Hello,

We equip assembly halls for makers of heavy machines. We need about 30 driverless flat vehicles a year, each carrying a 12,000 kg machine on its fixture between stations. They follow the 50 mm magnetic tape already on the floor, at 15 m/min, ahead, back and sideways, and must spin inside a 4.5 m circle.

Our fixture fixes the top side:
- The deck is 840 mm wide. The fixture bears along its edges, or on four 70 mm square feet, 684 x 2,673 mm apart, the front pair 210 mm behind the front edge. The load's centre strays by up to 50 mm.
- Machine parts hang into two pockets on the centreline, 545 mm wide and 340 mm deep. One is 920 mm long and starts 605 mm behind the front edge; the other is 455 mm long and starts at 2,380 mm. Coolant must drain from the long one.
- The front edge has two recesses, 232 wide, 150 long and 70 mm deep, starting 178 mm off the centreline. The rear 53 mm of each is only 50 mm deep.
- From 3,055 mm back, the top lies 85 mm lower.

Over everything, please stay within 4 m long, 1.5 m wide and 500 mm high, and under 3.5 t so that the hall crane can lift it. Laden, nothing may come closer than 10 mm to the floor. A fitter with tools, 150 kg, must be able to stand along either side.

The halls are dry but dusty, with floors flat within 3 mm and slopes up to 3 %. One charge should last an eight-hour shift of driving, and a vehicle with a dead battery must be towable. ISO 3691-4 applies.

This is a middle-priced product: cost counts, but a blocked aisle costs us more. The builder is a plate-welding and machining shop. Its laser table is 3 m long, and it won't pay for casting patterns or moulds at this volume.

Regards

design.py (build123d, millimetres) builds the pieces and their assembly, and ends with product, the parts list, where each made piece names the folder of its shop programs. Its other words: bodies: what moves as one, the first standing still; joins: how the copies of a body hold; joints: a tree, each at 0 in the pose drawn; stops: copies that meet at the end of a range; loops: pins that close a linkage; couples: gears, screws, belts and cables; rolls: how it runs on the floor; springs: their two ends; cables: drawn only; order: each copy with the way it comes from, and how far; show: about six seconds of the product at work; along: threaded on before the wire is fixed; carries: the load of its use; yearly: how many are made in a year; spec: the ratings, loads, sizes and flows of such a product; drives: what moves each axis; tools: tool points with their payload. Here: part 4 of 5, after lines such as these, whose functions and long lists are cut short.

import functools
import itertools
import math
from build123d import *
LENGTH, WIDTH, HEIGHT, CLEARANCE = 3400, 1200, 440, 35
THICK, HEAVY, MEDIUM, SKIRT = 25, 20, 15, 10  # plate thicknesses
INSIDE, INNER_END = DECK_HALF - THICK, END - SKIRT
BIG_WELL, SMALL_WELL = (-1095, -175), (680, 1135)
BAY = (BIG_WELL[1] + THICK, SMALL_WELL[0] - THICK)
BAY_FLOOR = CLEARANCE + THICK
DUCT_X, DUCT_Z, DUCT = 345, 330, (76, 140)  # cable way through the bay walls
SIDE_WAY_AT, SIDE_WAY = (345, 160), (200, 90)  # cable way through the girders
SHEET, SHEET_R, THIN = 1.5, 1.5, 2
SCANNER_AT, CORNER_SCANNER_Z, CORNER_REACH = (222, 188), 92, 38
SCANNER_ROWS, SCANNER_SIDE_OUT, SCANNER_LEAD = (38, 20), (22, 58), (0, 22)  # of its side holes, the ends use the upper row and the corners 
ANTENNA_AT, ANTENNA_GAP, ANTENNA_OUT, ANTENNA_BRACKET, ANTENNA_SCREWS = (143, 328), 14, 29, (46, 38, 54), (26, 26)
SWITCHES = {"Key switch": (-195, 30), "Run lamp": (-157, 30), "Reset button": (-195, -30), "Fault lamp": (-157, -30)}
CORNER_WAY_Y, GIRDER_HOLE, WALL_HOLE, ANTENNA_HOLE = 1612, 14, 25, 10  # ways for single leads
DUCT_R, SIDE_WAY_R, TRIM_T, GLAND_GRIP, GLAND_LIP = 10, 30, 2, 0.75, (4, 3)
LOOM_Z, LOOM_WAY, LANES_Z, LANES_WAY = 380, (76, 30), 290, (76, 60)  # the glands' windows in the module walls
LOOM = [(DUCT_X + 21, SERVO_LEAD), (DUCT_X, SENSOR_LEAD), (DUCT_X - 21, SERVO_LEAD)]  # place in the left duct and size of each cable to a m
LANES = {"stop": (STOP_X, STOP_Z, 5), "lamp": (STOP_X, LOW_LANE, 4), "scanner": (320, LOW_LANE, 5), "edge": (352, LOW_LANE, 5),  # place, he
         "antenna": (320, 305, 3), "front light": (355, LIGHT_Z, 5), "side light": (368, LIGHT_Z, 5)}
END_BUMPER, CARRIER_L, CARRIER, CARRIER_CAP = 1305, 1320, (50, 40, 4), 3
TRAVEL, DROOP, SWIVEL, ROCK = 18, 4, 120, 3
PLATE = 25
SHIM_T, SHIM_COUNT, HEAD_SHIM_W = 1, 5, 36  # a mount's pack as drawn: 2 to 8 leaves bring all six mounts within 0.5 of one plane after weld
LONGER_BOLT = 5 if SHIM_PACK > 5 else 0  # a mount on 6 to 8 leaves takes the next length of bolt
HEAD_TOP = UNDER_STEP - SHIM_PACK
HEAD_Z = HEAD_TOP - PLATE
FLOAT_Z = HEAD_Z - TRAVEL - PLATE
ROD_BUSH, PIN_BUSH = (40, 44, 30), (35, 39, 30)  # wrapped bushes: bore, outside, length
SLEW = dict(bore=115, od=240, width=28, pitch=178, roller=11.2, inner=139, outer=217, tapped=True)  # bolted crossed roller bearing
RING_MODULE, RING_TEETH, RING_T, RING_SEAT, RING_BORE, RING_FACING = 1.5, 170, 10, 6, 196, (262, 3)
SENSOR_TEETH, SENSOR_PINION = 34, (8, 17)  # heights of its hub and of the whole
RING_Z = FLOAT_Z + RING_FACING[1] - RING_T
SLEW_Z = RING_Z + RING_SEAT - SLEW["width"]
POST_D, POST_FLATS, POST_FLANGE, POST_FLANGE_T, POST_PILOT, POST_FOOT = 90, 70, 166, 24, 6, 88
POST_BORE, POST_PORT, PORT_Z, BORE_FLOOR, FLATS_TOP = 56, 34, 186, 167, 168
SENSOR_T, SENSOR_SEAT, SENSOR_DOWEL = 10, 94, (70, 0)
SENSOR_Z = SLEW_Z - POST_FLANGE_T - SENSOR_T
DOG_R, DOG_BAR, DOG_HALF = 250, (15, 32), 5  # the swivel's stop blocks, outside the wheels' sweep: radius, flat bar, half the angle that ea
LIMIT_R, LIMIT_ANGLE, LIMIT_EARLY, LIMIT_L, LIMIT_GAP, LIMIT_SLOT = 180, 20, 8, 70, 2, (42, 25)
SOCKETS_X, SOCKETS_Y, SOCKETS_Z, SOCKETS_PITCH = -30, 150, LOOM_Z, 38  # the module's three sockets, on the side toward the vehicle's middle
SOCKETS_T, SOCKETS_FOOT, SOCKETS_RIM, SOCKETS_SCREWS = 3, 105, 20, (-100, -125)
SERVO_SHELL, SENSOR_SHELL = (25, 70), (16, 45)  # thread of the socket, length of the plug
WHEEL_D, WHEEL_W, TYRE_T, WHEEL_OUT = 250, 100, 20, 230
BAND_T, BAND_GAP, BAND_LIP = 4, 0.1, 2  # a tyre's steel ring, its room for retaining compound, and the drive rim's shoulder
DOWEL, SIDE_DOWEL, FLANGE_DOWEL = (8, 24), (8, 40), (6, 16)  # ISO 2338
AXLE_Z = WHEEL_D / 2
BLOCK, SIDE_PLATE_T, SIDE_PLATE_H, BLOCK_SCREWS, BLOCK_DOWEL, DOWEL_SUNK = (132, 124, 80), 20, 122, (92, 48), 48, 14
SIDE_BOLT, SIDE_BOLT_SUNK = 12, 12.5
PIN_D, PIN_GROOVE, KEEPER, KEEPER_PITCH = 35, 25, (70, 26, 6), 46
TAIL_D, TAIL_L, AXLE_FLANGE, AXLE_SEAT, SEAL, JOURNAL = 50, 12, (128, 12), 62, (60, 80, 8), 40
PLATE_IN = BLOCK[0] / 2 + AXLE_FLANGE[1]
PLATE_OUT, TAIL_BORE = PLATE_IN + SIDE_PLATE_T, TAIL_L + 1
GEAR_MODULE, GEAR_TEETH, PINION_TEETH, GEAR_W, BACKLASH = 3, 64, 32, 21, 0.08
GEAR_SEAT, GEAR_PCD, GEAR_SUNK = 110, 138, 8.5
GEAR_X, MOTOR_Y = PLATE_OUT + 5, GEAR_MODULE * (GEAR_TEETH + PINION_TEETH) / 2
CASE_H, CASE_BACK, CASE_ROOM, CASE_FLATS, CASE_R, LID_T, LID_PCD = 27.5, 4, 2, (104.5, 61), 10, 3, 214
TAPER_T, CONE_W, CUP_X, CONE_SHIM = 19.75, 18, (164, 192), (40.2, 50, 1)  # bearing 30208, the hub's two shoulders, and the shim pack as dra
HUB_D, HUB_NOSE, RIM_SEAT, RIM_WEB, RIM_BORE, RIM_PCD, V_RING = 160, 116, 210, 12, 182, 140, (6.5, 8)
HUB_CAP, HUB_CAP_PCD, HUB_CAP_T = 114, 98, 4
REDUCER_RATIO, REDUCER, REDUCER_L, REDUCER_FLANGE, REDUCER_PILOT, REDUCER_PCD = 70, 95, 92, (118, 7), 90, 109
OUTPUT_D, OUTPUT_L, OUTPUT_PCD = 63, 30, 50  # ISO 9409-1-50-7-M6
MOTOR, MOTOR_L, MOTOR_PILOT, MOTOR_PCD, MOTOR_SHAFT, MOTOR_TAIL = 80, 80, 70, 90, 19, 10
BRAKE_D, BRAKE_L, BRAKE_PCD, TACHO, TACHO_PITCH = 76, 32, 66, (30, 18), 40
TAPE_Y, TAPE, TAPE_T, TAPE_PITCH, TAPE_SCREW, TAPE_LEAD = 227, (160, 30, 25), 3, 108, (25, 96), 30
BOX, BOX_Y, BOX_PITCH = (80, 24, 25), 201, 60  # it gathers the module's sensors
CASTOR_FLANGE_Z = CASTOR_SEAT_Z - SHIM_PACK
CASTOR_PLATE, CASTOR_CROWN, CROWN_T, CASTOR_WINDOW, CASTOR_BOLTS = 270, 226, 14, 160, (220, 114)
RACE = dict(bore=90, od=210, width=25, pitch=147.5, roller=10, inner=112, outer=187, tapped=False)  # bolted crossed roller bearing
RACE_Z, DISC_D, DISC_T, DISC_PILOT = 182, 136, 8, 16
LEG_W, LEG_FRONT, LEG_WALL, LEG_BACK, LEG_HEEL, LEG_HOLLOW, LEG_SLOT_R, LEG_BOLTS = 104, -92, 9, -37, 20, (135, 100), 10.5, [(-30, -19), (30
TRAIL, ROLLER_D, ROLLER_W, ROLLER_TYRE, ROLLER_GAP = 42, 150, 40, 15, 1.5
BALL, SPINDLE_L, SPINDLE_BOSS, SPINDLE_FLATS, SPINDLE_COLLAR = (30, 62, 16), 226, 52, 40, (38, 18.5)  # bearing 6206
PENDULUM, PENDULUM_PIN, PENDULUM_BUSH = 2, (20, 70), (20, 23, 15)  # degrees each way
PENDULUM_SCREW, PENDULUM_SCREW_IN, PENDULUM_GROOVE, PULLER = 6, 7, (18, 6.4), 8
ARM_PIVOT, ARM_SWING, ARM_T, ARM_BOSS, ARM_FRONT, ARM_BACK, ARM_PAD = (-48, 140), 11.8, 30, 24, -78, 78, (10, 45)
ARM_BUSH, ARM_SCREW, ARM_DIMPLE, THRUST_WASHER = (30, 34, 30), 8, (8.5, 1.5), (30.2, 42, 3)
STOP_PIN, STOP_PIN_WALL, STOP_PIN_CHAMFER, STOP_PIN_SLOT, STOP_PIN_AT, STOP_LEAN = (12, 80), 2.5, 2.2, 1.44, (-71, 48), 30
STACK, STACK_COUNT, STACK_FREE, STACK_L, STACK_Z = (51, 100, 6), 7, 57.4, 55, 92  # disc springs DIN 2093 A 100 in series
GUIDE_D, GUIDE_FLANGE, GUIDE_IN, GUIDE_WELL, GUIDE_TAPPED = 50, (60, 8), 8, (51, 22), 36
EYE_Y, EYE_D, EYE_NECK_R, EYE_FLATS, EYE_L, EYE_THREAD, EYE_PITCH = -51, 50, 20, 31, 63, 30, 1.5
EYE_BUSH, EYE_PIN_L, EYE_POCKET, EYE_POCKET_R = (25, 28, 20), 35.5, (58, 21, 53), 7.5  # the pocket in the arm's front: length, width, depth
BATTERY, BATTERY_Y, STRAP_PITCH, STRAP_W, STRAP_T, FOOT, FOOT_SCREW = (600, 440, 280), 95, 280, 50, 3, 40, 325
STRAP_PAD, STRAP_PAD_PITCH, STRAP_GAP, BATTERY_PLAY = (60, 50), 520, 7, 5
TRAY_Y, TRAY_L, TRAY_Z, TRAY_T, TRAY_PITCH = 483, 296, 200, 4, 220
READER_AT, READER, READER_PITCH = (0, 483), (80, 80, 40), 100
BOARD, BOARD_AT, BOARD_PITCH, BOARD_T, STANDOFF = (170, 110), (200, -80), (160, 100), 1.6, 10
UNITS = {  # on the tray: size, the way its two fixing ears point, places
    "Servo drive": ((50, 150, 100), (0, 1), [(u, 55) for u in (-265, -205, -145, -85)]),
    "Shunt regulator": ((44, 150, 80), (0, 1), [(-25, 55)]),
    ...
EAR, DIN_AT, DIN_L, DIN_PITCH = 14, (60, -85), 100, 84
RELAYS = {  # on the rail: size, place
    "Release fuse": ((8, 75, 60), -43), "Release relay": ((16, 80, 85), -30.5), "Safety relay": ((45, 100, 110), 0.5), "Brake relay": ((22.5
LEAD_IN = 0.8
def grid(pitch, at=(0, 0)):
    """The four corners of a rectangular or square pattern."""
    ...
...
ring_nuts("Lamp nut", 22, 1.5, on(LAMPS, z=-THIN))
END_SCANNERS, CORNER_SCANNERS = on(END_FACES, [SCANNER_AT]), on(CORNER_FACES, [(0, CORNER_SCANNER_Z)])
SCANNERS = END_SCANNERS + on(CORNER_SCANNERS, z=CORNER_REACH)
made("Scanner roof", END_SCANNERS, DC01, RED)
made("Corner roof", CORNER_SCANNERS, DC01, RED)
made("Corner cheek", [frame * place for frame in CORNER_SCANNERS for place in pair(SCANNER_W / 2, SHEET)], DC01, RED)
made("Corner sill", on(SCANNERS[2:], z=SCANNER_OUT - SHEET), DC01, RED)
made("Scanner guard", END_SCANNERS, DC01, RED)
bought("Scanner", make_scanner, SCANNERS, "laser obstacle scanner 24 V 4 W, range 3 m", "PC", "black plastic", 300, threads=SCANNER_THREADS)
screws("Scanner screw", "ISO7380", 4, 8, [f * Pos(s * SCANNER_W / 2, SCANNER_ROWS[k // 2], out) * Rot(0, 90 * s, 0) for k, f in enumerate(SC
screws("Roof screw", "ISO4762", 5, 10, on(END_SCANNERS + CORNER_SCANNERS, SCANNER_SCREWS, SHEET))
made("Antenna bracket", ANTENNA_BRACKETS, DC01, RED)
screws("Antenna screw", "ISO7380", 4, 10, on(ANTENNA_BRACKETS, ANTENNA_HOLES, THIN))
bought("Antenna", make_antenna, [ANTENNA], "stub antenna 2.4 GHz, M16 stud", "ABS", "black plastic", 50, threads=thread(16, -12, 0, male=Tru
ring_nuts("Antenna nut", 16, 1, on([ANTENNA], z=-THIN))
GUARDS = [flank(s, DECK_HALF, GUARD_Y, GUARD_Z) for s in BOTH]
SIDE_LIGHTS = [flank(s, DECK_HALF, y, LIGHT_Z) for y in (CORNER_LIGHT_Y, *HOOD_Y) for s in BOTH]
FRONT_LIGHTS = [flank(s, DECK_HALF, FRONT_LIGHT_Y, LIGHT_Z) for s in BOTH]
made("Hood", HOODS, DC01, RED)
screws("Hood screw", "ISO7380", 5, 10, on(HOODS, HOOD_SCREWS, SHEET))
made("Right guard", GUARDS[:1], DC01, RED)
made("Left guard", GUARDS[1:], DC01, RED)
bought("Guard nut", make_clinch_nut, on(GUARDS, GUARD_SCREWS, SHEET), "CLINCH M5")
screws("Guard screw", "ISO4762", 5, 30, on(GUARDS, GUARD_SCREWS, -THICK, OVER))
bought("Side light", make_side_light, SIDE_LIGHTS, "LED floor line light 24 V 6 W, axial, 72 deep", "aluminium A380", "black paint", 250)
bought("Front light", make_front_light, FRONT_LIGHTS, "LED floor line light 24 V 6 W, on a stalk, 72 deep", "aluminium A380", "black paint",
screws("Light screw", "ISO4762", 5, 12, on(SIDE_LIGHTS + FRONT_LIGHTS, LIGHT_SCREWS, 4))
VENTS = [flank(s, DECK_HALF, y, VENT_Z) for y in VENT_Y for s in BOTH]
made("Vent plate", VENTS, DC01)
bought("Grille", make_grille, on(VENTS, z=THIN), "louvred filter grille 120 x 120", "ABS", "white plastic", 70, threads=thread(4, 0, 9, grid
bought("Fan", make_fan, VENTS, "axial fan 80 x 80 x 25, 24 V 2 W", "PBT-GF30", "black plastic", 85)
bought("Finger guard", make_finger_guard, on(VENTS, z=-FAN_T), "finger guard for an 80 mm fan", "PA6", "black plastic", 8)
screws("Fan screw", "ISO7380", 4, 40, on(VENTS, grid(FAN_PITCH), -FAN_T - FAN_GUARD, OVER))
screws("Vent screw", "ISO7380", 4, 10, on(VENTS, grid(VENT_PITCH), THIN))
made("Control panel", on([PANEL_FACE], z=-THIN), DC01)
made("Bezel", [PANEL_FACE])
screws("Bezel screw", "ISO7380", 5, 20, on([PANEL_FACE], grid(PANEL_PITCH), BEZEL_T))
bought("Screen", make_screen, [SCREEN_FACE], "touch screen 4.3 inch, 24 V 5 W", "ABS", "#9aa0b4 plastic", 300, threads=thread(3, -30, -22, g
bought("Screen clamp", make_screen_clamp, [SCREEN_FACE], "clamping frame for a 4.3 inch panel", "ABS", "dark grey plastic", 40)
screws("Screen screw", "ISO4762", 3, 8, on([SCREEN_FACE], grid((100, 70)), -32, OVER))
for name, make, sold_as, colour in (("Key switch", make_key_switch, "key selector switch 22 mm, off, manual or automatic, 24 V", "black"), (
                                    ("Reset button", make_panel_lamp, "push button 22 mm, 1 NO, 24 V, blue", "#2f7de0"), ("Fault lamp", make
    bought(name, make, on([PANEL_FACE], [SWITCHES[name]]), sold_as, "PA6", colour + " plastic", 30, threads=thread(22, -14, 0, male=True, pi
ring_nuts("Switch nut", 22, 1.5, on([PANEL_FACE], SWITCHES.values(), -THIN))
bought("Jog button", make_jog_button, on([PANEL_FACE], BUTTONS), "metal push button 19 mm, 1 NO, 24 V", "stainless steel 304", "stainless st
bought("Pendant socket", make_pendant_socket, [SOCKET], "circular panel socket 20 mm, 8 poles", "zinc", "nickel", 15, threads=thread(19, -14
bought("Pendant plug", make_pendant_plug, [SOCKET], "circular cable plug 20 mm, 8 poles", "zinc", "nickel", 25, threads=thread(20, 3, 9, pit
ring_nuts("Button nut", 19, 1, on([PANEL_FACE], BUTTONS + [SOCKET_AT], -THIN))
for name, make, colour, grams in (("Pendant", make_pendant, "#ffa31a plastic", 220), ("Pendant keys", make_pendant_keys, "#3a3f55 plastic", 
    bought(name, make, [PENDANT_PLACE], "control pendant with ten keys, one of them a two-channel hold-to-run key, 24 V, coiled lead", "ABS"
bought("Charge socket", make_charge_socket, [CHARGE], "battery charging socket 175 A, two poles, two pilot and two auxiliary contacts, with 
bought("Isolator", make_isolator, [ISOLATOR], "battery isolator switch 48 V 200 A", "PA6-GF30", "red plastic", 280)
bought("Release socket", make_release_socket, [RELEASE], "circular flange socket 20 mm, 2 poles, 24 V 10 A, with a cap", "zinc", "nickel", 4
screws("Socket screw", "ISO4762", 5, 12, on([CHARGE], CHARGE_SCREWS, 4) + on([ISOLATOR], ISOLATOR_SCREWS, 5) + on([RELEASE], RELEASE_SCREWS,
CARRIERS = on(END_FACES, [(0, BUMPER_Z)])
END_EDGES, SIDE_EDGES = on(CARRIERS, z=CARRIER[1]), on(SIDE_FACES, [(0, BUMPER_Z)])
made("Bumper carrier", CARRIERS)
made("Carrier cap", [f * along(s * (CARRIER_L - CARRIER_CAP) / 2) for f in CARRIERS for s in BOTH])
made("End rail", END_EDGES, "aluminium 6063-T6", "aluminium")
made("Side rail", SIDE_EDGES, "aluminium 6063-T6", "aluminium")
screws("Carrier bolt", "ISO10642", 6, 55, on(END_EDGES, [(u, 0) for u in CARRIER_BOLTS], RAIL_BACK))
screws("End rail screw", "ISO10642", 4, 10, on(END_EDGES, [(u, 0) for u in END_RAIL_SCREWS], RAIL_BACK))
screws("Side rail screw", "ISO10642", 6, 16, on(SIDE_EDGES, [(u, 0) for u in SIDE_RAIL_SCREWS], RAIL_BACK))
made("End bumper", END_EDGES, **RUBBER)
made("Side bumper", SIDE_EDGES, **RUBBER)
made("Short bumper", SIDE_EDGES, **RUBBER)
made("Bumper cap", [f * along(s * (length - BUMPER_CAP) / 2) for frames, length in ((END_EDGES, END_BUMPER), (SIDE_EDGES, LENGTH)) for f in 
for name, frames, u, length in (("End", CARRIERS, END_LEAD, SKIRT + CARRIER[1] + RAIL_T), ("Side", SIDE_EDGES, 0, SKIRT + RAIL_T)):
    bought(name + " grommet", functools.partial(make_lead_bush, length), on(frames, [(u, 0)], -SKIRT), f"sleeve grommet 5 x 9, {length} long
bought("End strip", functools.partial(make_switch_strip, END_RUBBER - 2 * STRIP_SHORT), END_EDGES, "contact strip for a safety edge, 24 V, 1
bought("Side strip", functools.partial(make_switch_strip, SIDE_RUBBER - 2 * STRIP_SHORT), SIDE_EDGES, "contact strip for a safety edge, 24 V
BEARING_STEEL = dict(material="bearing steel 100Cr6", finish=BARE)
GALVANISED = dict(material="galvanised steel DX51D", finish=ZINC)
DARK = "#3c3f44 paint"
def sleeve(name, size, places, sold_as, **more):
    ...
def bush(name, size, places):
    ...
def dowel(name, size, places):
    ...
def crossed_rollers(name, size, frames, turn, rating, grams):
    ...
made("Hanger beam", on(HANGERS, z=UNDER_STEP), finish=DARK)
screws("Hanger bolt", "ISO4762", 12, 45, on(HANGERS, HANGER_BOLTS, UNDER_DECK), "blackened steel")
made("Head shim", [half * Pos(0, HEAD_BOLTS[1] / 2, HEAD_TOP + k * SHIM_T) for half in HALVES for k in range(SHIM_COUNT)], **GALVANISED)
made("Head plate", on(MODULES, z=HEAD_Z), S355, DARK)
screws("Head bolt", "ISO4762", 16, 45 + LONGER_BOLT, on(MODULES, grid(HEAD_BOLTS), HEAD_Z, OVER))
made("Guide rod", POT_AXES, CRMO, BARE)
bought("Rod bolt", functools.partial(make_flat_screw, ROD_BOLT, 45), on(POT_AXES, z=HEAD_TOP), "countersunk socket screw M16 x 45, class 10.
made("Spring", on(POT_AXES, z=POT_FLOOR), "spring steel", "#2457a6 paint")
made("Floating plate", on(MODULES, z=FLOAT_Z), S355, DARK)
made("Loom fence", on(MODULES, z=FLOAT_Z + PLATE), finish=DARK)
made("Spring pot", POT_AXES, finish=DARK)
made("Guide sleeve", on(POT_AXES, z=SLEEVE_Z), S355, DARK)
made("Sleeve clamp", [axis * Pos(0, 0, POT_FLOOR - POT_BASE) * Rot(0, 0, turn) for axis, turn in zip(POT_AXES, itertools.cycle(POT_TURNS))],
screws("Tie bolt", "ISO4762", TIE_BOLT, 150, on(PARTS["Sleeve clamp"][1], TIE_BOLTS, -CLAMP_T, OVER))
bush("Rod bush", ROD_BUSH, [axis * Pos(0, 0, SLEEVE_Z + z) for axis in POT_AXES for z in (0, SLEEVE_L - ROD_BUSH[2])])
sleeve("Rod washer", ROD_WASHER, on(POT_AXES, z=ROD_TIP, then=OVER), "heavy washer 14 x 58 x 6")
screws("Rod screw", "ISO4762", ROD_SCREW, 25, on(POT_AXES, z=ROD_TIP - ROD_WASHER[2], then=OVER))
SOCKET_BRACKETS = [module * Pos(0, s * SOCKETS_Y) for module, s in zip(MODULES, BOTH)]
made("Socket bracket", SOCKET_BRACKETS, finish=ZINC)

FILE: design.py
screws("Socket bracket screw", "ISO4762", 6, 16, on(SOCKET_BRACKETS, [(x, 0) for x in SOCKETS_SCREWS], HEAD_TOP + SOCKETS_T))
for name, shell, rows, sold_as, grams in (("Servo", SERVO_SHELL, (-1, 1), "hybrid M23 {}, coded, 4 power poles 40 A, brake and encoder", 110), ("Sensor", SENSOR_SHELL, (0,), "M14 {}, coded, 12 poles, 24 V", 30)):
    places, (m, _) = on(SOCKET_BRACKETS, [(SOCKETS_X, row * SOCKETS_PITCH) for row in rows], SOCKETS_Z, Rot(0, -90, 0)), shell
    bought(name + " socket", functools.partial(make_module_socket, *shell), places, sold_as.format("panel socket"), "zinc", "nickel", grams,
           threads=thread(m, -16, 0, male=True, pitch=1.5) + thread(m - 2, 3, 15, male=True, pitch=1))
    ring_nuts(name + " socket nut", m, 1.5, on(places, z=-SOCKETS_T))
    bought(name + " plug", functools.partial(make_module_plug, *shell), places, sold_as.format("cable plug"), "zinc", "nickel", grams, threads=thread(m - 2, 5, 15, pitch=1))

# ---- Swivel
ENCODERS = on(MODULES, [ENCODER_AT], SENSOR_Z + SENSOR_T)
ENCODER_PINIONS = on(MODULES, [ENCODER_AT], PINION_Z, Rot(0, 0, 90))
ANGLE_SENSOR = "absolute rotary encoder 50 mm, multi-turn, CAN, 24 V 1 W"
made("Ring gear", on(MODULES, z=RING_Z), C45, "blackened steel")
crossed_rollers("Swivel", SLEW, on(MODULES, z=SLEW_Z), 15, "135 kN", (3971, 2829))
screws("Ring bolt", "ISO10642", 8, 50, on(MODULES, SLEW_OUTER, FLOAT_Z + PLATE))
made("King post", MODULES, C45, "blackened steel")
made("Sensor plate", on(MODULES, z=SENSOR_Z), S355, DARK)
screws("Post bolt", "ISO4762", 8, 50, on(MODULES, SLEW_INNER, SENSOR_Z, OVER))
dowel("Sensor dowel", DOWEL, on(MODULES, [SENSOR_DOWEL], SENSOR_Z + 1))
DOGS = [Pos(0, 0, SENSOR_Z + SENSOR_T) * TURNS[1], *[Pos(0, 0, FLOAT_Z - DOG_BAR[1]) * Rot(0, 0, 180 + s * (SWIVEL + 2 * DOG_HALF)) for s in (-1, 1)]]
made("Stop block", [module * place for module in MODULES for place in DOGS], S355, DARK)  # one on the sensor plate, two under the floating plate
bought("Swivel encoder", make_swivel_encoder, ENCODERS, ANGLE_SENSOR, "aluminium 6061-T6", "black paint", 150, threads=thread(4, 0, 8, ENCODER_SCREWS))
bought("Encoder shaft", make_encoder_shaft, on(ENCODERS, then=Rot(0, 0, 90)), ANGLE_SENSOR, "stainless steel 304", BARE, 40)
screws("Encoder screw", "ISO4762", 4, 16, on(ENCODERS, ENCODER_SCREWS, -SENSOR_T, OVER))
made("Encoder pinion", ENCODER_PINIONS, "brass C360", "brass")
screws("Pinion set screw", "ISO4026", 4, 8, on(ENCODER_PINIONS, [(-12, 0)], SENSOR_PINION[0] / 2, Rot(0, -90, 0)))
bought("Limit switch", make_limit_switch, on(MODULES, LIMITS, FLOAT_Z - LIMIT_GAP), "inductive limit switch M12 x 1, 24 V, 4 mm range", "brass C360", "nickel", 30, threads=thread(12, 1 - LIMIT_L, -1, male=True, pitch=1))
ring_nuts("Lower switch nut", 12, 1, on(MODULES, LIMITS, SENSOR_Z))
ring_nuts("Upper switch nut", 12, 1, on(MODULES, LIMITS, SENSOR_Z + SENSOR_T, OVER))

# ---- Rocker
PIVOTS = on(MODULES, z=AXLE_Z)
PINS = on(PIVOTS, then=Rot(-90, 0, 0))
KEEPERS = on(PINS, [(0, -KEEPER_Z)], BLOCK[1] / 2)
AXLES = [half * along(0, 0, AXLE_Z) for half in HALVES]
TAPES = on(HALVES, [(0, TAPE_Y)], CLEARANCE + TAPE[2])
made("Rocker block", PIVOTS, C45, "blackened steel")
made("Rocker pin", PINS, CRMO, BARE)
bush("Pin bush", PIN_BUSH, [pin * turn * Pos(0, 0, POST_FLATS / 2 - PIN_BUSH[2]) for pin in PINS for turn in (Location(), OVER)])
made("Keeper", KEEPERS, finish=ZINC)
screws("Keeper screw", "ISO4762", 6, 16, on(KEEPERS, KEEPER_SCREWS, KEEPER[2]))
made("Tape bracket", HALVES, "aluminium 5052-H32", "aluminium")
screws("Bracket screw", "ISO4762", 5, 12, [half * Pos(s * TAPE_SCREW[0], BLOCK[1] / 2 + TAPE_T, TAPE_SCREW[1]) * Rot(-90, 0, 0) for half in HALVES for s in BOTH], "stainless steel")
bought("Tape sensor", make_tape_sensor, TAPES, "magnetic tape guide sensor 160 mm, 24 V 1 W", "ABS", "black plastic", 180, threads=thread(4, -10, 0, TAPE_SCREWS))
screws("Tape screw", "ISO4762", 4, 12, on(TAPES, TAPE_SCREWS, TAPE_T), "stainless steel")
BOXES = on(HALVES[1::2], [(0, BOX_Y)], CLEARANCE + TAPE[2] + TAPE_T)
bought("Sensor box", make_sensor_box, BOXES, "passive distribution box 24 V, five coded M8 ways and a trunk", "PBT-GF30", "black plastic", 90, threads=thread(4, 0, 10, BOX_SCREWS))
screws("Box screw", "ISO4762", 4, 10, on(BOXES, BOX_SCREWS, -TAPE_T, OVER), "stainless steel")
dowel("Side dowel", SIDE_DOWEL, on(AXLES, [(BLOCK_DOWEL, 0)], BLOCK[0] / 2 - DOWEL_SUNK))
made("Side plate", on(AXLES, z=PLATE_IN), S355, DARK)
screws("Side bolt", "ISO4762", SIDE_BOLT, 40, on(AXLES, grid(BLOCK_SCREWS), PLATE_OUT - SIDE_BOLT_SUNK))
made("Stub axle", AXLES, CRMO, BARE, threads=thread(JOURNAL, AXLE_THREAD_X, AXLE_END, male=True, pitch=AXLE_PITCH))

# ---- Gear motors
REDUCERS = on(AXLES, [(MOTOR_Y, 0)], PLATE_IN)
OUTPUTS = on(REDUCERS, then=Rot(0, 0, 180 / PINION_TEETH))  # a tooth faces the wheel gear's gap
MOTORS = on(REDUCERS, z=-REDUCER_L)
BRAKES = on(MOTORS, z=-MOTOR_L, then=OVER * Rot(0, 0, -90))
TACHOS = on(BRAKES, z=BRAKE_L)
GEARBOX = "planetary reducer size 90 with an output flange, two stages, 70:1, 160 N m rated, 320 N m peak, 430 N m tilting"
SERVO = "servo motor size 80, 48 V 750 W, 3000 rpm, 2.4 N m"
BRAKE = "spring-applied holding brake 3 N m, 24 V 13 W, bore 10, with a varistor and encoder holes"
TACHOMETER = "incremental encoder kit 30 mm, 2500 lines, 5 V"
bought("Reducer housing", make_reducer_housing, REDUCERS, GEARBOX, C45, "#c8402a paint", 2700, threads=thread(6, -REDUCER_L, 14 - REDUCER_L, MOTOR_SCREWS))
bought("Reducer output", make_reducer_output, OUTPUTS, GEARBOX, CRMO, BARE, 1600, threads=thread(6, OUTPUT_L - 13, OUTPUT_L, OUTPUT_SCREWS))
bought("Reducer input", make_reducer_input, REDUCERS, GEARBOX, CRMO, BARE, 500)
screws("Reducer screw", "ISO4762", 5, 20, on(REDUCERS, REDUCER_SCREWS, -REDUCER_FLANGE[1], OVER))
bought("Motor stator", make_motor_stator, MOTORS, SERVO, "aluminium 6061-T6", "black paint", 1700, threads=thread(4, -MOTOR_L, 12 - MOTOR_L, [(v, u) for u, v in BRAKE_SCREWS]))
bought("Motor rotor", make_motor_rotor, MOTORS, SERVO, C45, BARE, 700)
screws("Motor screw", "ISO4762", 6, 20, on(MOTORS, MOTOR_SCREWS, -10, OVER))
bought("Motor key", functools.partial(make_key, *MOTOR_KEY), on(MOTORS, then=MOTOR_KEY_AT), "parallel key DIN 6885 A 6 x 6 x 25", C45, BARE)
bought("Brake key", functools.partial(make_key, *BRAKE_KEY), on(MOTORS, then=BRAKE_KEY_AT), "parallel key DIN 6885 A 3 x 3 x 12", C45, BARE)
bought("Brake body", make_brake_body, BRAKES, BRAKE, S235, ZINC, 471, threads=thread(3, BRAKE_L - 8, BRAKE_L, TACHO_SCREWS))
bought("Brake plate", make_brake_plate, BRAKES, BRAKE, S235, "blackened steel", 126)
bought("Brake disc", make_brake_disc, BRAKES, BRAKE, S235, "blackened steel", 53)
screws("Brake screw", "ISO4762", 4, 40, on(BRAKES, BRAKE_SCREWS, BRAKE_L))
bought("Motor encoder", make_motor_encoder, TACHOS, TACHOMETER, "PBT-GF30", "black plastic", 18)
bought("Code disc", make_code_disc, TACHOS, TACHOMETER, "aluminium 6061-T6", "aluminium", 6)
screws("Kit screw", "ISO4762", 3, 8, on(TACHOS, TACHO_SCREWS, 3))
dowel("Flange dowel", FLANGE_DOWEL, on(OUTPUTS, [OUTPUT_DOWEL], OUTPUT_L - 7))
made("Drive pinion", on(OUTPUTS, z=OUTPUT_L - PINION_RECESS), CRMO, BARE)
screws("Pinion screw", "ISO4762", 6, 20, on(PARTS["Drive pinion"][1], OUTPUT_SCREWS, GEAR_W - PINION_SUNK))
made("Gear case", on(AXLES, z=PLATE_OUT), "aluminium 6061-T6", "aluminium")
screws("Case screw", "ISO10642", 4, 12, on(AXLES, CASE_SCREWS, PLATE_OUT + CASE_BACK))
made("Pinion lid", on(AXLES, z=LID_X), "galvanised steel DX51D", ZINC)
screws("Lid screw", "ISO10642", 4, 12, on(AXLES, LID_SCREWS, LID_X + LID_T))

# ---- Drive wheels
TAPERS = [axle * place for axle in AXLES for place in (Pos(0, 0, CUP_X[0]) * OVER, Pos(0, 0, CUP_X[1]))]


def tyre(name, od, bore, width, kg, places):
    sold_as = f"polyurethane tyre {od} x {width} x {bore}, 93 Shore A, cast on a steel ring, {kg} kg at 1 km/h"
    bought(name + " tyre", functools.partial(make_tyre, od, bore, width), places, sold_as, "TPU", "#b5532a plastic")
    sleeve(name + " band", (bore, bore + 2 * BAND_T, width), places, sold_as, finish="blackened steel")


def lock_nut(name, m, od, high, grams, places):
    sold_as = f"slotted bearing nut with a nylon insert, GUK M{m} x {AXLE_PITCH}"
    bought(name, functools.partial(make_lock_nut, m, od, high), places, sold_as, C45, ZINC, grams, threads=thread(m, 0, high, pitch=AXLE_PITCH))


made("Wheel hub", AXLES, C45, "blackened steel")
made("Wheel rim", AXLES, C45, "blackened steel")
screws("Rim screw", "ISO4762", 8, 25, on(AXLES, RIM_SCREWS, RIM_SEAT + RIM_WEB))
tyre("Drive", WHEEL_D, RIM_D, WHEEL_W, 2500, on(AXLES, z=RIM_X))  # 2000 on each, laden
made("Wheel gear", on(AXLES, z=GEAR_X), CRMO, BARE)
screws("Gear screw", "ISO4762", 8, 25, on(AXLES, GEAR_SCREWS, GEAR_X + GEAR_SUNK, OVER))
bought("Taper cup", make_taper_cup, TAPERS, "taper roller bearing 30208, 40 x 80 x 19.75", grams=139, **BEARING_STEEL)
bought("Taper cone", make_taper_cone, TAPERS, "taper roller bearing 30208, 40 x 80 x 19.75", grams=281, **BEARING_STEEL)
bought("Hub seal", make_lip_seal, on(AXLES, z=GEAR_X + 1), "rotary shaft seal 60 x 80 x 8, type A, nbr", "rubber", "black rubber", 39)
bought("V-ring", make_v_ring, on(AXLES, z=LID_X + LID_T), "V-ring VL-160, nbr", "rubber", "black rubber", 20)
made("Cone spacer", AXLES, C45, BARE)
sleeve("Cone shim", CONE_SHIM, on(AXLES, z=NUT_X - CONE_W - CONE_SHIM[2]), "shim washers DIN 988 40 x 50, a pack of 1 or more")
lock_nut("Axle nut", JOURNAL, 58, 13, 110, on(AXLES, z=NUT_X))
made("Hub cap", on(AXLES, z=HUB_OUT), "aluminium 6061-T6", "aluminium")
screws("Cap screw", "ISO7380", 5, 12, on(AXLES, CAP_SCREWS, HUB_OUT + HUB_CAP_T))

# ---- Castors
LEGS = [castor * along(0) for castor in CASTORS]
ARM_PINS, EYE_PINS, SPINDLES = on(LEGS, [ARM_PIVOT]), on(LEGS, [EYE_AT]), on(LEGS, [SPINDLE_AT])
STACKS, EYES = (on(CASTORS, [(0, y)], STACK_Z, Rot(90, 0, 0)) for y in (LEG_FRONT, EYE_Y))
ROLLER_FACES = [-x - ROLLER_W for x in ROLLERS_X[::-1]] + list(ROLLERS_X)  # the left face of each wheel
PENDULUM_PINS = on(SPINDLES, then=Rot(0, 90, 0))
ROLLERS = [spindle * Pos(0, 0, x) for spindle in SPINDLES for x in ROLLER_FACES]
BALLS = [roller * place for roller in ROLLERS for place in (Pos(0, 0, BALL[2]) * OVER, Pos(0, 0, ROLLER_W - BALL[2]))]


def both_ends(frames, z):
    """Left, then right, each facing out."""
    return [frame * turn * Pos(0, 0, z) for frame in frames for turn in (OVER, Location())]


made("Seat shim", [castor * Pos(0, 0, CASTOR_FLANGE_Z + k * SHIM_T) for castor in CASTORS for k in range(SHIM_COUNT)], **GALVANISED)
made("Castor plate", CASTORS, S355, DARK)
screws("Castor bolt", "ISO4762", 10, 30 + LONGER_BOLT, on(CASTORS, grid(CASTOR_BOLTS), CASTOR_FLANGE_Z - MEDIUM, OVER))
crossed_rollers("Castor", RACE, on(CASTORS, z=RACE_Z), 0, "76.8 kN", (2900, 2000))
screws("Race bolt", "ISO4762", 8, 30, on(CASTORS, RACE_OUTER, RACE_Z + 8.6, OVER))
made("Castor disc", on(CASTORS, z=RACE_Z), S355, DARK)
screws("Disc screw", "ISO10642", 8, 30, on(CASTORS, RACE_INNER, LEG_TOP, OVER))
made("Castor leg", LEGS, C45, "blackened steel")
screws("Leg bolt", "ISO4762", 12, 45, on(CASTORS, LEG_BOLTS, RACE_Z + DISC_PILOT))
bush("Arm bush", ARM_BUSH, both_ends(ARM_PINS, LEG_SLOT / 2 + 0.4))

bought("Stop pin", make_stop_pin, on(LEGS, [STOP_PIN_AT], STOP_PIN[1] / 2, Rot(0, 0, STOP_LEAN - 90)), "slotted spring pin ISO 8752 {} x {}, heavy duty, 104.1 kN".format(*STOP_PIN),
       "spring steel", "oiled spring steel", 43.703)
made("Arm pin", ARM_PINS, CRMO, BARE)
sleeve("Thrust washer", THRUST_WASHER, both_ends(ARM_PINS, ARM_T / 2), "bronze thrust washer 30 x 42 x 3", material="phosphor bronze", finish="bronze")
made("Castor arm", LEGS, CRMO, "blackened steel")
screws("Arm screw", "ISO4026", ARM_SCREW, 10, on(ARM_PINS, [(0, ARM_BUSH[0] / 2 - ARM_DIMPLE[1] + 10)], then=Rot(-90, 0, 0)))
bought("Disc springs", make_disc_springs, STACKS, f"stack of {STACK_COUNT} disc springs DIN 2093 A 100 x 51 x 6, shot peened, {STACK_FREE} long when free, 48 kN at 0.75 h0", "spring steel", "blackened steel", 1920)
made("Spring guide", STACKS, CRMO, "blackened steel", threads=thread(EYE_THREAD, -GUIDE_IN, GUIDE_TAPPED - GUIDE_IN, pitch=EYE_PITCH))
made("Guide eye", EYES, CRMO, "blackened steel", threads=thread(EYE_THREAD, EYE_FLATS, EYE_L, male=True, pitch=EYE_PITCH))
bush("Eye bush", EYE_BUSH, on(EYE_PINS, z=-EYE_BUSH[2] / 2))
made("Eye pin", EYE_PINS, CRMO, BARE)
made("Castor spindle", SPINDLES, CRMO, BARE, threads=[t for s in BOTH for t in thread(BALL[0], s * SPINDLE_THREAD_X, s * SPINDLE_L / 2, male=True, pitch=AXLE_PITCH)])
bush("Pendulum bush", PENDULUM_BUSH, both_ends(PENDULUM_PINS, SPINDLE_FLATS / 2 - LEAD_IN - PENDULUM_BUSH[2]))
made("Pendulum pin", on(PENDULUM_PINS, z=ARM_BACK - TRAIL), CRMO, BARE)
screws("Pendulum screw", "ISO4026", PENDULUM_SCREW, 6, on(LEGS, [PENDULUM_SCREW_AT], PENDULUM_GROOVE[0] / 2 + 6))
sleeve("Castor shim", (BALL[0] + 0.2, 42, ROLLER_GAP), both_ends(SPINDLES, ROLLERS_X[0] + ROLLER_W), "shim washer DIN 988 30 x 42 x 1.5")
made("Castor hub", ROLLERS, C45, "blackened steel")
tyre("Castor", ROLLER_D, ROLLER_RIM, ROLLER_W, 620, ROLLERS)  # 435 on each, laden
for name, outer, grams in (("Ball outer ring", True, 110), ("Ball inner ring", False, 90)):
    bought(name, functools.partial(ball_ring, outer), BALLS, "ball bearing 6206-2RS, 30 x 62 x 16", grams=grams, **BEARING_STEEL)
sleeve("Ball spacer", (BALL[0] + 0.2, 38, ROLLER_W - 2 * BALL[2]), on(ROLLERS, z=BALL[2]), "bearing spacer 30 x 38 x 8")
lock_nut("Spindle nut", BALL[0], 44, 11, 55, both_ends(SPINDLES, ROLLER_OUT))

# ---- Battery bay
FLOOR, PACK, TRAY = Pos(0, 0, BAY_FLOOR), Pos(0, BATTERY_Y, BAY_FLOOR), Pos(0, TRAY_Y, TRAY_Z)
DIN, PCB, TAG = TRAY * Pos(*DIN_AT), TRAY * Pos(*BOARD_AT, STANDOFF), FLOOR * Pos(*READER_AT)
bought("Battery", make_battery, [PACK], "lithium iron phosphate battery 48 V 300 Ah with protection board, thermistor and charge-enable contact", DC01, "#1f6b3a paint", 160000)
made("Battery strap", on([PACK], [(0, s * STRAP_PITCH / 2) for s in BOTH]), **GALVANISED)
bought("Strap pad", make_strap_pad, on(PARTS["Battery strap"][1], ring(STRAP_PAD_PITCH, 2), BATTERY[2] + STRAP_GAP), "self-adhesive foam pad 60 x 50 x 10", "foam", "black rubber", 6)
made("Tray", [Pos(0, TRAY_Y, BAY_FLOOR)], finish=ZINC)
screws("Floor bolt", "ISO4762", 8, 16, on([FLOOR], STRAP_SCREWS, STRAP_T) + on([FLOOR], TRAY_SCREWS, TRAY_T))
for name, sold_as, colour, grams in (
        ("Servo drive", "servo drive 48 V, 20 A rated, 60 A peak, CAN, safe torque off", "#20252e", 900),
        ("Shunt regulator", "braking shunt regulator 48 V 300 W", "#b9bcc0", 900),
        ("Converter", "DC-DC converter 48 V to 24 V, 350 W, with a remote on/off input", "#b9bcc0", 600),
        ("Controller", "vehicle controller 24 V 10 W with CAN, wireless link and 32 inputs", "#2b4f8f", 700),
        ("Contactor", "DC contactor 48 V 200 A with precharge, coil 24 V 4 W", "#17181a", 500),
        ("Charge contactor", "DC contactor 48 V 200 A, coil 24 V 4 W", "#17181a", 450),
        ("Main fuse", "fuse 160 A 80 V in its holder", "#17181a", 150),
        ("Control fuse", "fuse 15 A 80 V in its holder", "#17181a", 30),
        ("Bus bar", "two-pole distribution block 48 V 250 A, with five ways fused at 40 A", "#7a1f1a", 250),
        ("Horn", "warning sounder 24 V 3 W", "#17181a", 150)):
    bought(name, functools.partial(make_unit, name), on([TRAY], UNITS[name][2]), sold_as, "PC", colour + " plastic", grams)
bought("DIN rail", make_din_rail, [DIN], "top-hat rail 35 x 7.5", **GALVANISED)
for name, sold_as, colour, grams in (
        ("Release fuse", "fuse terminal with a 5 A fuse, 24 V", "#8a8d92", 20),
        ("Release relay", "interface relay, coil 24 V 0.5 W with a polarity diode, two changeover contacts of 8 A", "#2b4f8f", 70),
        ("Safety relay", "configurable safety relay 24 V 4 W, sixteen two-channel inputs", "#ffd000", 350),
        ("Brake relay", "safety contact expansion 24 V 2 W: two force-guided relays, four paths of 6 A through both, feedback contacts", "#ffd000", 180)):
    bought(name, functools.partial(make_rail_relay, *RELAYS[name][0]), on([DIN], [(RELAYS[name][1], 0)]), sold_as, "PA6", colour + " plastic", grams)
screws("Unit screw", "ISO4762", 4, 6, on([TRAY], UNIT_SCREWS, 2) + on([DIN], DIN_SCREWS, 1))
made("Relay board", [PCB], "FR4", "green")  # its LED is for service, with the hatch off
sleeve("Board spacer", (3.2, 6, STANDOFF), on([PCB], grid(BOARD_PITCH), -STANDOFF), "nylon spacer sleeve 3.2 x 6 x 10", material="PA6", finish="white plastic")
screws("Board screw", "ISO4762", 3, 16, on([PCB], grid(BOARD_PITCH), BOARD_T))
bought("Tag reader", make_tag_reader, [TAG], "RFID tag reader 24 V 2 W", "PBT-GF30", "#f0b400 plastic", 300)
screws("Reader screw", "ISO4762", 5, 12, on([TAG], READER_SCREWS, 4))


# ---- Glands, trims and grommets
MODULE_WALLS = [across(BIG_WELL[0] - MEDIUM), TURNS[1] * across(-SMALL_WELL[1] - MEDIUM)]  # their faces toward the modules
GROMMET = dict(material="rubber", finish="black rubber")


def gland(name, s, way, z, leads, rear):
    """On the right (s = 1) or left of the front wall; rear turns it for the other one. Blind plugs in spare holes are left off"""
    places = [MODULE_WALLS[0] * Pos(s * DUCT_X, z), MODULE_WALLS[1] * Pos(0, z) * rear * Pos(s * DUCT_X, 0)]
    make = functools.partial(make_gland, way, [(s * (x - DUCT_X), high - z, d) for x, high, d in leads])
    bought(name, make, places, "split rubber cable gland {} x {} for {} leads".format(*way, len(leads)), **GROMMET)


gland("Power gland", -1, LOOM_WAY, LOOM_Z, [(x, LOOM_Z, d) for x, d in LOOM], TURNS[1])
for s, hand in ((-1, "Left"), (1, "Right")):
    gland(hand + " gland", s, LANES_WAY, LANES_Z, LANES.values(), TURNS[0])
bought("Post gland", make_post_gland, on(MODULES, z=SLEW_Z + POST_PILOT), "split rubber cable gland 56 for 3 leads", **GROMMET)
sleeve("Port grommet", (POST_PORT - 4, POST_PORT + 0.3, 23), on(HALVES, [(0, 24)], PORT_Z, Rot(-90, 0, 0)), "sleeve grommet 30 x 34, 23 long", **GROMMET)
bought("Duct trim", functools.partial(make_trim, DUCT, DUCT_R), on([TURNS[1] * across(-BAY[0]), across(BAY[1])], ring(2 * DUCT_X, 2, at=(0, DUCT_Z))), "edge grommet strip 25 x 2, 415 long", **GROMMET)
bought("Girder trim", functools.partial(make_trim, SIDE_WAY, SIDE_WAY_R), [flank(-s, -INSIDE, *SIDE_WAY_AT) for s in BOTH], "edge grommet strip 25 x 2, 530 long", **GROMMET)
CORNER_WAYS = [turn * along(-INSIDE, -CORNER_WAY_Y, CORNER_SCANNER_Z + SCANNER_LEAD[1]) for turn in TURNS]
for name, bore, hole, length, places in (("Light grommet", 5.2, GIRDER_HOLE, THICK, SIDE_LIGHTS + FRONT_LIGHTS), ("Corner grommet", 5.2, GIRDER_HOLE, THICK, CORNER_WAYS),
                                         ("Scanner grommet", WALL_HOLE - 3, WALL_HOLE, SKIRT + THIN, on(END_SCANNERS + CORNER_SCANNERS, [SCANNER_LEAD], THIN)), ("Antenna grommet", 4, ANTENNA_HOLE, SKIRT, on(END_FACES[:1], [ANTENNA_AT]))):
    sleeve(name, (bore, hole + 0.3, length), on(places, z=-length), f"sleeve grommet {bore:.0f} x {hole}, {length} long", **GROMMET)

# ======== What moves, and what holds together


def each(name, k=0, of=1):
    """The names of a piece's copies: all, or the k-th of so many equal shares."""
    count = len(PARTS[name][1]) // of
    return [f"{name}-{k * count + i + 1}" for i in range(count)]


def share(k, of, *names):
    return [copy for name in names for copy in each(name, k, of)]


def place_of(copy):
    name, _, number = copy.rpartition("-")
    return PARTS[name][1][int(number) - 1]


def figures(vector):
    return [round(v, 3) for v in vector]

def joined(how, a, b):
    """Joins copy to copy; where one piece has more copies, they are shared out in turn."""
    a, b = each(a), each(b)
    count = max(len(a), len(b))
    return [[a[k * len(a) // count], b[k * len(b) // count], how] for k in range(count)]


def hinge(name, parent, frame, axis, **more):
    return {"name": name, "type": "hinge", "on": parent, "moves": name, "at": figures(frame.position), "axis": axis, **more}


X, Y, Z = [1, 0, 0], [0, 1, 0], [0, 0, 1]
ENDS, HANDS = ("front", "rear"), ("right", "left")
PAYLOAD, OWN_MASS = 12000, 3000
WHEEL_TORQUE, WHEEL_PEAK, WHEEL_RPM = 300, 600, 20  # 2.4 N m at 20 A, x 140 less a tenth; the drive's 40 A limit sets the peak
BODIES, JOINTS, END_STOPS, COUPLES, LOOPS, SPRINGS, DRIVES, WHEELS = {"frame": ["Front deck-1"]}, [], [], [], [], [], [], []

for m, end in enumerate(ENDS):
    lift, swivel, rocker, encoder = (f"{end} {word}" for word in ("suspension", "swivel", "rocker", "encoder"))
    dog, *stops = each("Stop block", m, 2)
    BODIES[lift] = stops + share(m, 2, "Floating plate", "Loom fence", "Spring pot", "Guide sleeve", "Sleeve clamp", "Tie bolt", "Rod bush", "Ring gear", "Swivel outer ring", "Ring bolt")
    BODIES[swivel] = [dog] + share(m, 2, "King post", "Swivel inner ring", "Sensor plate", "Post bolt", "Sensor dowel", "Swivel encoder", "Encoder screw", "Limit switch",
                                  "Lower switch nut", "Upper switch nut", "Pin bush", "Post gland", "Port grommet")
    BODIES[encoder] = share(m, 2, "Encoder pinion", "Encoder shaft", "Pinion set screw")
    BODIES[rocker] = share(m, 2, "Rocker block", "Rocker pin", "Keeper", "Keeper screw", "Tape bracket", "Bracket screw", "Tape sensor", "Tape screw", "Sensor box", "Box screw",
                           "Side dowel", "Side plate", "Side bolt", "Stub axle", "Taper cone", "Cone spacer", "Cone shim", "Axle nut", "Reducer housing", "Reducer screw", "Motor stator", "Motor screw",
                           "Brake body", "Brake plate", "Brake screw", "Motor encoder", "Kit screw", "Gear case", "Case screw", "Pinion lid", "Lid screw")
    JOINTS += [{**hinge(lift, "frame", PIVOTS[m], Z, range=[-DROOP, TRAVEL]), "type": "slide"},
               hinge(swivel, lift, PIVOTS[m], Z, range=[-SWIVEL, SWIVEL]),
               hinge(encoder, swivel, ENCODERS[m], Z),
               hinge(rocker, swivel, PIVOTS[m], Y, range=[-ROCK, ROCK], after={lift: TRAVEL}, holds_by="load")]
    END_STOPS += [{"joint": lift, "at": TRAVEL, "between": share(m, 2, "Floating plate", "Head plate")},
                  {"joint": lift, "at": -DROOP, "between": share(4 * m, 8, "Guide sleeve", "Rod washer")}]
    for s, stop in zip((-1, 1), stops):
        END_STOPS += [{"joint": swivel, "at": s * SWIVEL, "between": [dog, stop]},
                      {"joint": rocker, "at": s * ROCK, "between": share(m, 2, "Rocker block", "King post")}]
    COUPLES.append({"follows": encoder, "drive": swivel, "ratio": RING_TEETH / SENSOR_TEETH, "between": share(m, 2, "Encoder pinion", "Ring gear")})
    for spring in each("Spring", m, 2):
        x, y, z = figures(place_of(spring).position)
        SPRINGS.append({"copy": spring, "from": [lift, [x, y, z]], "to": ["frame", [x, y, HEAD_Z]]})
    for k, hand in enumerate(HANDS, 2 * m):
        wheel, pinion, rotor, castor = (f"{end} {hand} {word}" for word in ("wheel", "pinion", "motor", "castor"))
        arm, guide, pendulum = (f"{castor} {word}" for word in ("arm", "spring guide", "pendulum"))
        BODIES[wheel] = share(k, 4, "Wheel hub", "Wheel rim", "Rim screw", "Drive band", "Drive tyre", "Wheel gear", "Gear screw", "Taper cup", "Hub seal", "V-ring", "Hub cap", "Cap screw")
        BODIES[pinion] = share(k, 4, "Drive pinion", "Reducer output", "Flange dowel", "Pinion screw")
        BODIES[rotor] = share(k, 4, "Motor rotor", "Reducer input", "Motor key", "Brake key", "Brake disc", "Code disc")
        BODIES[castor] = share(k, 4, "Castor disc", "Castor leg", "Castor inner ring", "Disc screw", "Leg bolt", "Arm bush", "Stop pin")
        BODIES[arm] = share(k, 4, "Castor arm", "Arm pin", "Arm screw", "Thrust washer", "Pendulum pin", "Pendulum screw", "Eye pin")
        BODIES[pendulum] = share(k, 4, "Castor spindle", "Pendulum bush", "Castor shim", "Ball inner ring", "Ball spacer", "Spindle nut")
        BODIES[guide] = share(k, 4, "Spring guide", "Guide eye", "Eye bush")
        JOINTS += [hinge(wheel, rocker, AXLES[k] * Pos(0, 0, RIM_X + WHEEL_W / 2), X), hinge(pinion, rocker, REDUCERS[k], X), hinge(rotor, rocker, MOTORS[k], X), hinge(castor, "frame", CASTORS[k] * Pos(0, 0, RACE_Z), Z)]
        COUPLES += [{"follows": pinion, "drive": wheel, "ratio": -GEAR_TEETH / PINION_TEETH, "between": share(k, 4, "Drive pinion", "Wheel gear")},
                    {"follows": rotor, "drive": pinion, "ratio": REDUCER_RATIO, "between": share(k, 4, "Reducer input", "Reducer output"), "unit": True}]
        # The swivel has no drive or brake of its own: the module's two wheels turn it and hold it
        DRIVES.append({"joint": wheel, "by": share(k, 4, "Motor stator", "Motor rotor"), "rated": WHEEL_TORQUE, "peak": WHEEL_PEAK, "speed": 6 * WHEEL_RPM, "brake": True})
        WHEELS.append([wheel, *each("Drive tyre", k, 4)])
        JOINTS += [hinge(arm, castor, ARM_PINS[k], X, range=[0, ARM_SWING], holds_by="load"), hinge(guide, arm, EYE_PINS[k], X, range=[-ARM_SWING, 0]),
                   hinge(pendulum, arm, SPINDLES[k], Y, range=[-PENDULUM, PENDULUM], after={arm: ARM_SWING}, holds_by="load")]
        END_STOPS += [{"joint": arm, "at": at, "between": share(k, 4, "Castor arm", other)} for at, other in ((0, "Stop pin"), (ARM_SWING, "Castor disc"))]
        END_STOPS += [{"joint": pendulum, "at": s * PENDULUM, "between": share(k, 4, "Castor spindle", "Castor arm")} for s in BOTH]
        flange = figures((STACKS[k] * Pos(0, 0, STACK_L)).position)
        LOOPS.append({"between": [castor, guide], "type": "slot", "at": flange, "axis": X, "along": Y})  # the guide's play in the leg's well takes up the arc
        SPRINGS.append({"copy": each("Disc springs")[k], "from": [castor, figures(STACKS[k].position)], "to": [guide, flange]})
        for i in range(4 * k, 4 * k + 4):
            roller = f"{castor} wheel {i % 4 + 1}"
            BODIES[roller] = share(i, 16, "Castor hub", "Castor band", "Castor tyre", "Ball outer ring")
            JOINTS.append(hinge(roller, pendulum, ROLLERS[i] * Pos(0, 0, ROLLER_W / 2), X))
            WHEELS.append([roller, *each("Castor tyre", i, 16)])

# MAG seams of the frame, by piece; copies are welded where they meet.
# Edges are bevelled, seats dressed to fit and outside seams ground flush; the plates are drawn square and touching, without beads
SEAMS = {
    "Front deck": ["Rear deck", "Front girder", "Main girder", "Module wall", "Right long well wall", "Left long well wall", "Front wall", "Corner cap", "Recess back", "Recess side", "Cover seat", "Round seat", "Hanger seat", "Foot plate"],
    "Rear deck": ["Main girder", "Module wall", "Bay wall", "Short well wall", "Riser", "Cover seat", "Hatch seat", "Foot plate"],
    "Foot plate": ["Front girder", "Main girder", "Module wall", "Recess back"],
    "Front girder": ["Main girder", "Module wall", "Front wall", "Front ledge", "Castor seat", "Ledge rib", "Recess floor"],
    "Main girder": ["Module wall", "Bay wall", "Bay floor", "Long duct floor", "Short duct floor", "Rear step", "Riser", "Rear wall", "Middle ledge", "Rear ledge", "Long tread seat", "Short tread seat", "Castor seat", "Ledge rib", "Ledge floor"],
    "Right long well wall": ["Module wall", "Bay wall", "Long well floor", "Long duct floor", "Well bearer"],
    "Left long well wall": ["Module wall", "Bay wall", "Long well floor", "Long duct floor", "Well bearer"],
    "Short well wall": ["Module wall", "Bay wall", "Short well floor", "Short duct floor", "Well bearer"],
    "Well bearer": ["Long well floor", "Short well floor"],
    "Bay floor": ["Battery stop"],
    "Hanger seat": ["Front wall", "Module wall"],
    "Corner wall": ["Corner floor"],
    "Bay wall": ["Bay floor", "Long well floor", "Short well floor"],
    "Rear step": ["Module wall", "Riser", "Rear wall"],
    "Recess floor": ["Recess step", "Recess back", "Recess side", "Corner cap"],
    "Front wall": ["Stop seat", "Round skirt", "Corner wall"],
    "Rear wall": ["Stop seat", "Round skirt", "Corner wall"],
    "Front ledge": ["Castor seat", "Round skirt", "Corner wall", "Right skirt", "Left skirt"],
    "Rear ledge": ["Castor seat", "Round skirt", "Corner wall", "Right skirt", "Left skirt"],
    "Right skirt": ["Round skirt", "Middle ledge", "Long tread seat", "Short tread seat", "Ledge rib", "Ledge floor"],
    "Left skirt": ["Round skirt", "Middle ledge", "Long tread seat", "Short tread seat", "Ledge rib", "Ledge floor"]}


@functools.cache
def extent(copy):
    make, _, _ = PARTS[copy.rpartition("-")[0]]
    return (place_of(copy) * shape_of(make)).bounding_box(optimal=False)


@functools.cache
def shape_of(make):
    return make()


def meet(a, b):
    """Two plates meet if their boxes touch along more than a corner."""
    reach = [min(p, q) - max(r, s) for p, q, r, s in zip(extent(a).max, extent(b).max, extent(a).min, extent(b).min)]
    return min(reach) > -0.3 and sorted(reach)[1] > 1


def seams():
    return [[a, b, "weld"] for name, others in SEAMS.items() for other in others for a in each(name) for b in each(other) if meet(a, b)]

JOINS = [
    *seams(),
    *(join for a, b in (("Hatch rib", "Hatch"), ("Carrier cap", "Bumper carrier"), ("Scanner guard", "Scanner roof"), ("Corner cheek", "Corner roof"), ("Corner cheek", "Corner sill"),
                        ("Loom fence", "Floating plate")) for join in joined("weld", a, b)),
    *([stop, f"{plate}-{m + 1}", "weld"] for m in range(2) for stop, plate in zip(each("Stop block", m, 2), ("Sensor plate", "Floating plate", "Floating plate"))),
    *(join for a, b in (("Rod bush", "Guide sleeve"), ("Pin bush", "King post"), ("Taper cup", "Wheel hub"), ("Hub seal", "Wheel hub"),
                        ("V-ring", "Wheel hub"), ("Side dowel", "Rocker block"), ("Sensor dowel", "King post"), ("Flange dowel", "Reducer output"),
                        ("Post gland", "King post"), ("Port grommet", "King post"), ("Arm bush", "Castor leg"), ("Stop pin", "Castor leg"),
                        ("Eye bush", "Guide eye"), ("Pendulum bush", "Castor spindle"), ("Ball outer ring", "Castor hub"))
      for join in joined("press", a, b)),
    *joined("glue", "Drive band", "Wheel rim"), *joined("glue", "Castor band", "Castor hub"),  # retaining compound
    *([nut, guard, "press"] for k, guard in enumerate(("Right guard-1", "Left guard-1")) for nut in each("Guard nut", k, 2)),
    *([f"{kind} grommet-{k + 1}", wall + "-1", "press"] for kind, walls in (("End", ("Front wall", "Rear wall")), ("Side", ("Right skirt", "Left skirt"))) for k, wall in enumerate(walls)),
    *(join for a, b in (("Short bumper", "Side bumper"), ("End strip", "End bumper"), ("Side strip", "Side bumper"), ("Strap pad", "Battery strap"), ("Code disc", "Motor rotor")) for join in joined("glue", a, b)),
    *([cap, rubber, "glue"] for cap, rubber in zip(each("Bumper cap"), [f"{name} bumper-{k}" for names in (("End", "End"), ("Short", "Side")) for k in (1, 2) for name in names])),
    *joined("glue", "End bumper", "End rail"), *joined("glue", "Side bumper", "Side rail"), *joined("glue", "Short bumper", "Side rail"),  # a bead keeps the foot from creeping along its channel
    *(join for name in ("Power gland", "Left gland", "Right gland") for join in joined("press", name, "Module wall")),
    *([a, b, "press"] for name, walls in (("Light grommet", ("Front girder", "Main girder")), ("Corner grommet", ("Front girder", "Main girder")), ("Antenna grommet", ("Front wall",)))
      for a in each(name) for wall in walls for b in each(wall) if meet(a, b)),
    *([a, b, "press"] for a, b in zip(each("Scanner grommet"), ["Front wall-1", "Rear wall-1", *each("Corner wall")])),
    *joined("glue", "Duct trim", "Bay wall"), *joined("glue", "Girder trim", "Main girder"),
    *joined("rests", "Battery", "Bay floor"),  # between its stops and the straps' legs, pressed down by their pads
    *(join for name in RELAYS for join in joined("snap", name, "DIN rail")),
    *joined("rests", "Pendant", "Rear deck")]

# ======== Order of assembly


def put(names, way=Z, travel=150, k=0, of=1, own=True, only=slice(None)):
    """Steps that bring copies in along a way, in the piece's own axes or (own=False) the vehicle's. Several names are one bought unit."""
    names, steps = [names] if isinstance(names, str) else names, {}
    for unit in list(zip(*(each(name, k, of) for name in names)))[only]:
        place = place_of(unit[0])
        towards = tuple(figures((place * Pos(*way)).position - place.position if own else way))
        steps.setdefault((towards, unit if len(unit) > 1 else None), []).extend(unit)
    return [{"put": listed, "from": list(towards), "travel": travel} for (towards, _), listed in steps.items()]


def all_of(*names, **how):
    return [step for name in names for step in put(name, **how)]


def group(name, steps, towards, travel):
    return [{"group": name, "steps": steps}, {"put": ["@" + name], "from": figures(towards), "travel": travel}]


def outward(frame, s=1):
    return (frame * Pos(0, 0, s)).position - frame.position


DOWN, FIRST, SECOND = [0, 0, -1], slice(0, None, 2), slice(1, None, 2)


def from_sides(*names):
    """Right-hand copies come from the right, left-hand ones from the left."""
    return [{"put": [c for c in each(name) if s * extent(c).center().X > 0], "from": [s, 0, 0], "travel": 300} for name in names for s in BOTH if any(s * extent(c).center().X > 0 for c in each(name))]


def frame_steps():
    """The frame is welded upside down on its deck. Lugs and tabs place the walls and ribs, and each seat stands on a shim as thick as its cover."""
    below = dict(way=DOWN, travel=450, own=False)
    return [*put("Front deck"), *put("Rear deck", **below),
            *all_of("Cover seat", "Round seat", "Hatch seat", "Hanger seat", "Foot plate", "Corner cap", "Recess back", "Recess side", "Recess step", "Recess floor", "Riser", "Rear step", "Front girder", "Main girder",
                    "Module wall", "Bay wall", "Right long well wall", "Left long well wall", "Short well wall", "Long well floor", "Short well floor", "Well bearer", "Long duct floor", "Short duct floor", **below),
            *group("bay floor", all_of("Bay floor", "Battery stop"), DOWN, 200),
            *put("Front wall"), *put("Rear wall"), *put("Stop seat", DOWN, 40),
            *from_sides("Front ledge", "Middle ledge", "Rear ledge", "Long tread seat", "Short tread seat", "Castor seat", "Ledge rib"),
            *all_of("Round skirt", "Right skirt", "Left skirt", "Corner wall", "Corner floor", "Ledge floor", **below)]


def grommet_steps():
    """Those in the bay come down through the hatch's opening; the glands come up through the module bays, the upper rear one by way of the step's window."""
    steps = all_of("Light grommet", "Scanner grommet", "Antenna grommet", travel=60)
    for name, out, up in (("Corner grommet", 60, -200), ("Left gland", 60, -400), ("Right gland", 60, -400), ("Power gland", 60, -450), ("Duct trim", 60, 300), ("Girder trim", 100, 400)):
        for copy in each(name):
            place = place_of(copy)
            inward = copy == "Power gland-2" or name == "Duct trim"
            far = 2 * out if inward and up < 0 else out
            steps.append({"put": [copy], "path": [figures(far * outward(place)), *[[-place.position.X, 0, 0]] * inward, [0, 0, up]]})
    return steps


def fitting_steps():
    steps = [*all_of("Side light", "Front light", "Light screw", "Hood", "Hood screw")]
    for k, name in enumerate(("Right guard", "Left guard")):
        steps += group(name, [*put(name), *put("Guard nut", travel=10, k=k, of=2)], outward(GUARDS[k]), 200)
        steps.append({"put": each("Guard screw", k, 2), "path": [figures(-200 * outward(GUARDS[k])), [0, 0, -400]]})
    steps += [*all_of("Stop plate", "End plate", "Plate screw", "Stop shroud"), *put(["Stop body", "Stop head"]), *put("Stop nut", travel=80),
              *put("Amber lamp"), *put("Lamp nut", travel=40)]
    for k, frame in enumerate(SCANNERS):
        one = dict(k=k % 2, of=2)
        guard = all_of("Scanner roof", "Scanner guard", **one) if k < 2 else [*put("Corner roof", **one), *put("Corner cheek", Y, **one), *put("Corner sill", **one)]
        steps += group(f"scanner {k + 1}", [*guard, *put("Scanner", [0, -1, 0], k=k, of=4), *put("Scanner screw", k=k, of=4)], outward(frame), 150)
    steps += [*put("Roof screw"), *group("antenna", [*put("Antenna"), *put("Antenna bracket", Y), *put("Antenna nut")], [0, -1, 0], 100), *put("Antenna screw")]
    for k, frame in enumerate(VENTS):
        steps += group(f"filter fan {k + 1}", [*all_of("Vent plate", "Grille", k=k, of=4), *all_of("Fan", "Finger guard", way=DOWN, k=k, of=4), *put("Fan screw", k=k, of=4)], outward(frame), 250)
    panel = [*all_of("Control panel", "Screen"), *put("Screen clamp", DOWN), *all_of("Screen screw", *SWITCHES, "Switch nut", "Jog button", "Pendant socket", "Button nut")]
    return [*steps, *put("Vent screw"), *group("panel", panel, X, 150), *all_of("Bezel", "Bezel screw", "Pendant plug", "Charge socket", "Isolator", "Release socket",
                                                                                "Socket screw", "Name plate", "Name plate screw", "Well plate", "Well plate screw")]


def bumper_steps():
    """Each rubber is slid into its rail and then gets strip, lead and caps; the side edges go first, and the carriers shut them in."""
    steps = all_of("Side rail", "Side rail screw")
    ends = lambda name, k, of: [*put(name, k=k, of=of, only=FIRST), *put(name, DOWN, k=k, of=of, only=SECOND)]
    for k in range(2):
        steps += [*all_of("Side bumper", "Side strip", way=[-1, 0, 0], travel=LENGTH + 50, k=k, of=2), *put("Short bumper", X, LENGTH / 2, k, 2), *ends("Bumper cap", k + 2, 4)]
    for k, frame in enumerate(CARRIERS):
        steps += group(f"carrier {k + 1}", [*put("Bumper carrier", k=k, of=2), *ends("Carrier cap", k, 2), *all_of("End rail", "End rail screw", k=k, of=2)], outward(frame), 150)
        steps += [*put("Carrier bolt", k=k, of=2), *all_of("End bumper", "End strip", way=X, travel=END_BUMPER + 50, k=k, of=2), *ends("Bumper cap", k, 4)]
    for k in range(2):
        steps += [{"put": each("End grommet", k, 2), "path": [figures(-90 * outward(CARRIERS[k])), [0, 0, -100]]},
                  {"put": each("Side grommet", k, 2), "path": [figures(-90 * outward(SIDE_EDGES[k])), [0, -60, 0], [0, 0, 300]]}]
    return steps


def wheel_steps(k):
    """An axle goes onto the rocker and its gear motor over it, then hub, lid and rim."""
    one, out = dict(k=k, of=4), outward(AXLES[k])
    motor = [*put(["Motor stator", "Motor rotor"], **one), *all_of("Motor key", "Brake key", way=X, travel=60, **one)]
    unit = [*put("Side plate", **one), *put(["Reducer housing", "Reducer output", "Reducer input"], DOWN, **one), *put("Reducer screw", **one),
            *group(f"motor {k + 1}", motor, -out, 100), *put("Motor screw", **one), *put(["Brake body", "Brake plate", "Brake disc"], **one), *put("Brake screw", **one),
            *put(["Motor encoder", "Code disc"], **one), *all_of("Kit screw", "Gear case", "Case screw", "Flange dowel", "Drive pinion", "Pinion screw", **one)]
    hub = [*put("Wheel hub", **one), *put(["Taper cup", "Taper cone"], only=FIRST, **one), *all_of("Cone spacer", "Cone shim", **one), *put(["Taper cup", "Taper cone"], only=SECOND, **one),
           *all_of("Hub seal", "Wheel gear", way=DOWN, **one), *put("Gear screw", **one)]
    return [*all_of("Side dowel", "Stub axle", **one), *group(f"gear motor {k + 1}", unit, out, 400), *put("Side bolt", **one), *group(f"hub {k + 1}", hub, out, 150),
            *all_of("Axle nut", "Pinion lid", "Lid screw", "V-ring", "Hub cap", "Cap screw", **one),
            *group(f"rim {k + 1}", [*put("Wheel rim", **one), *put(["Drive band", "Drive tyre"], DOWN, **one)], out, 150), *put("Rim screw", **one)]


def shim_steps(name, **share_of):
    """Each mount's height is measured on the welded frame, and its leaves are laid on one by one."""
    return [step for k in range(SHIM_COUNT) for step in put(name, travel=40, only=slice(k, None, SHIM_COUNT), **share_of)]
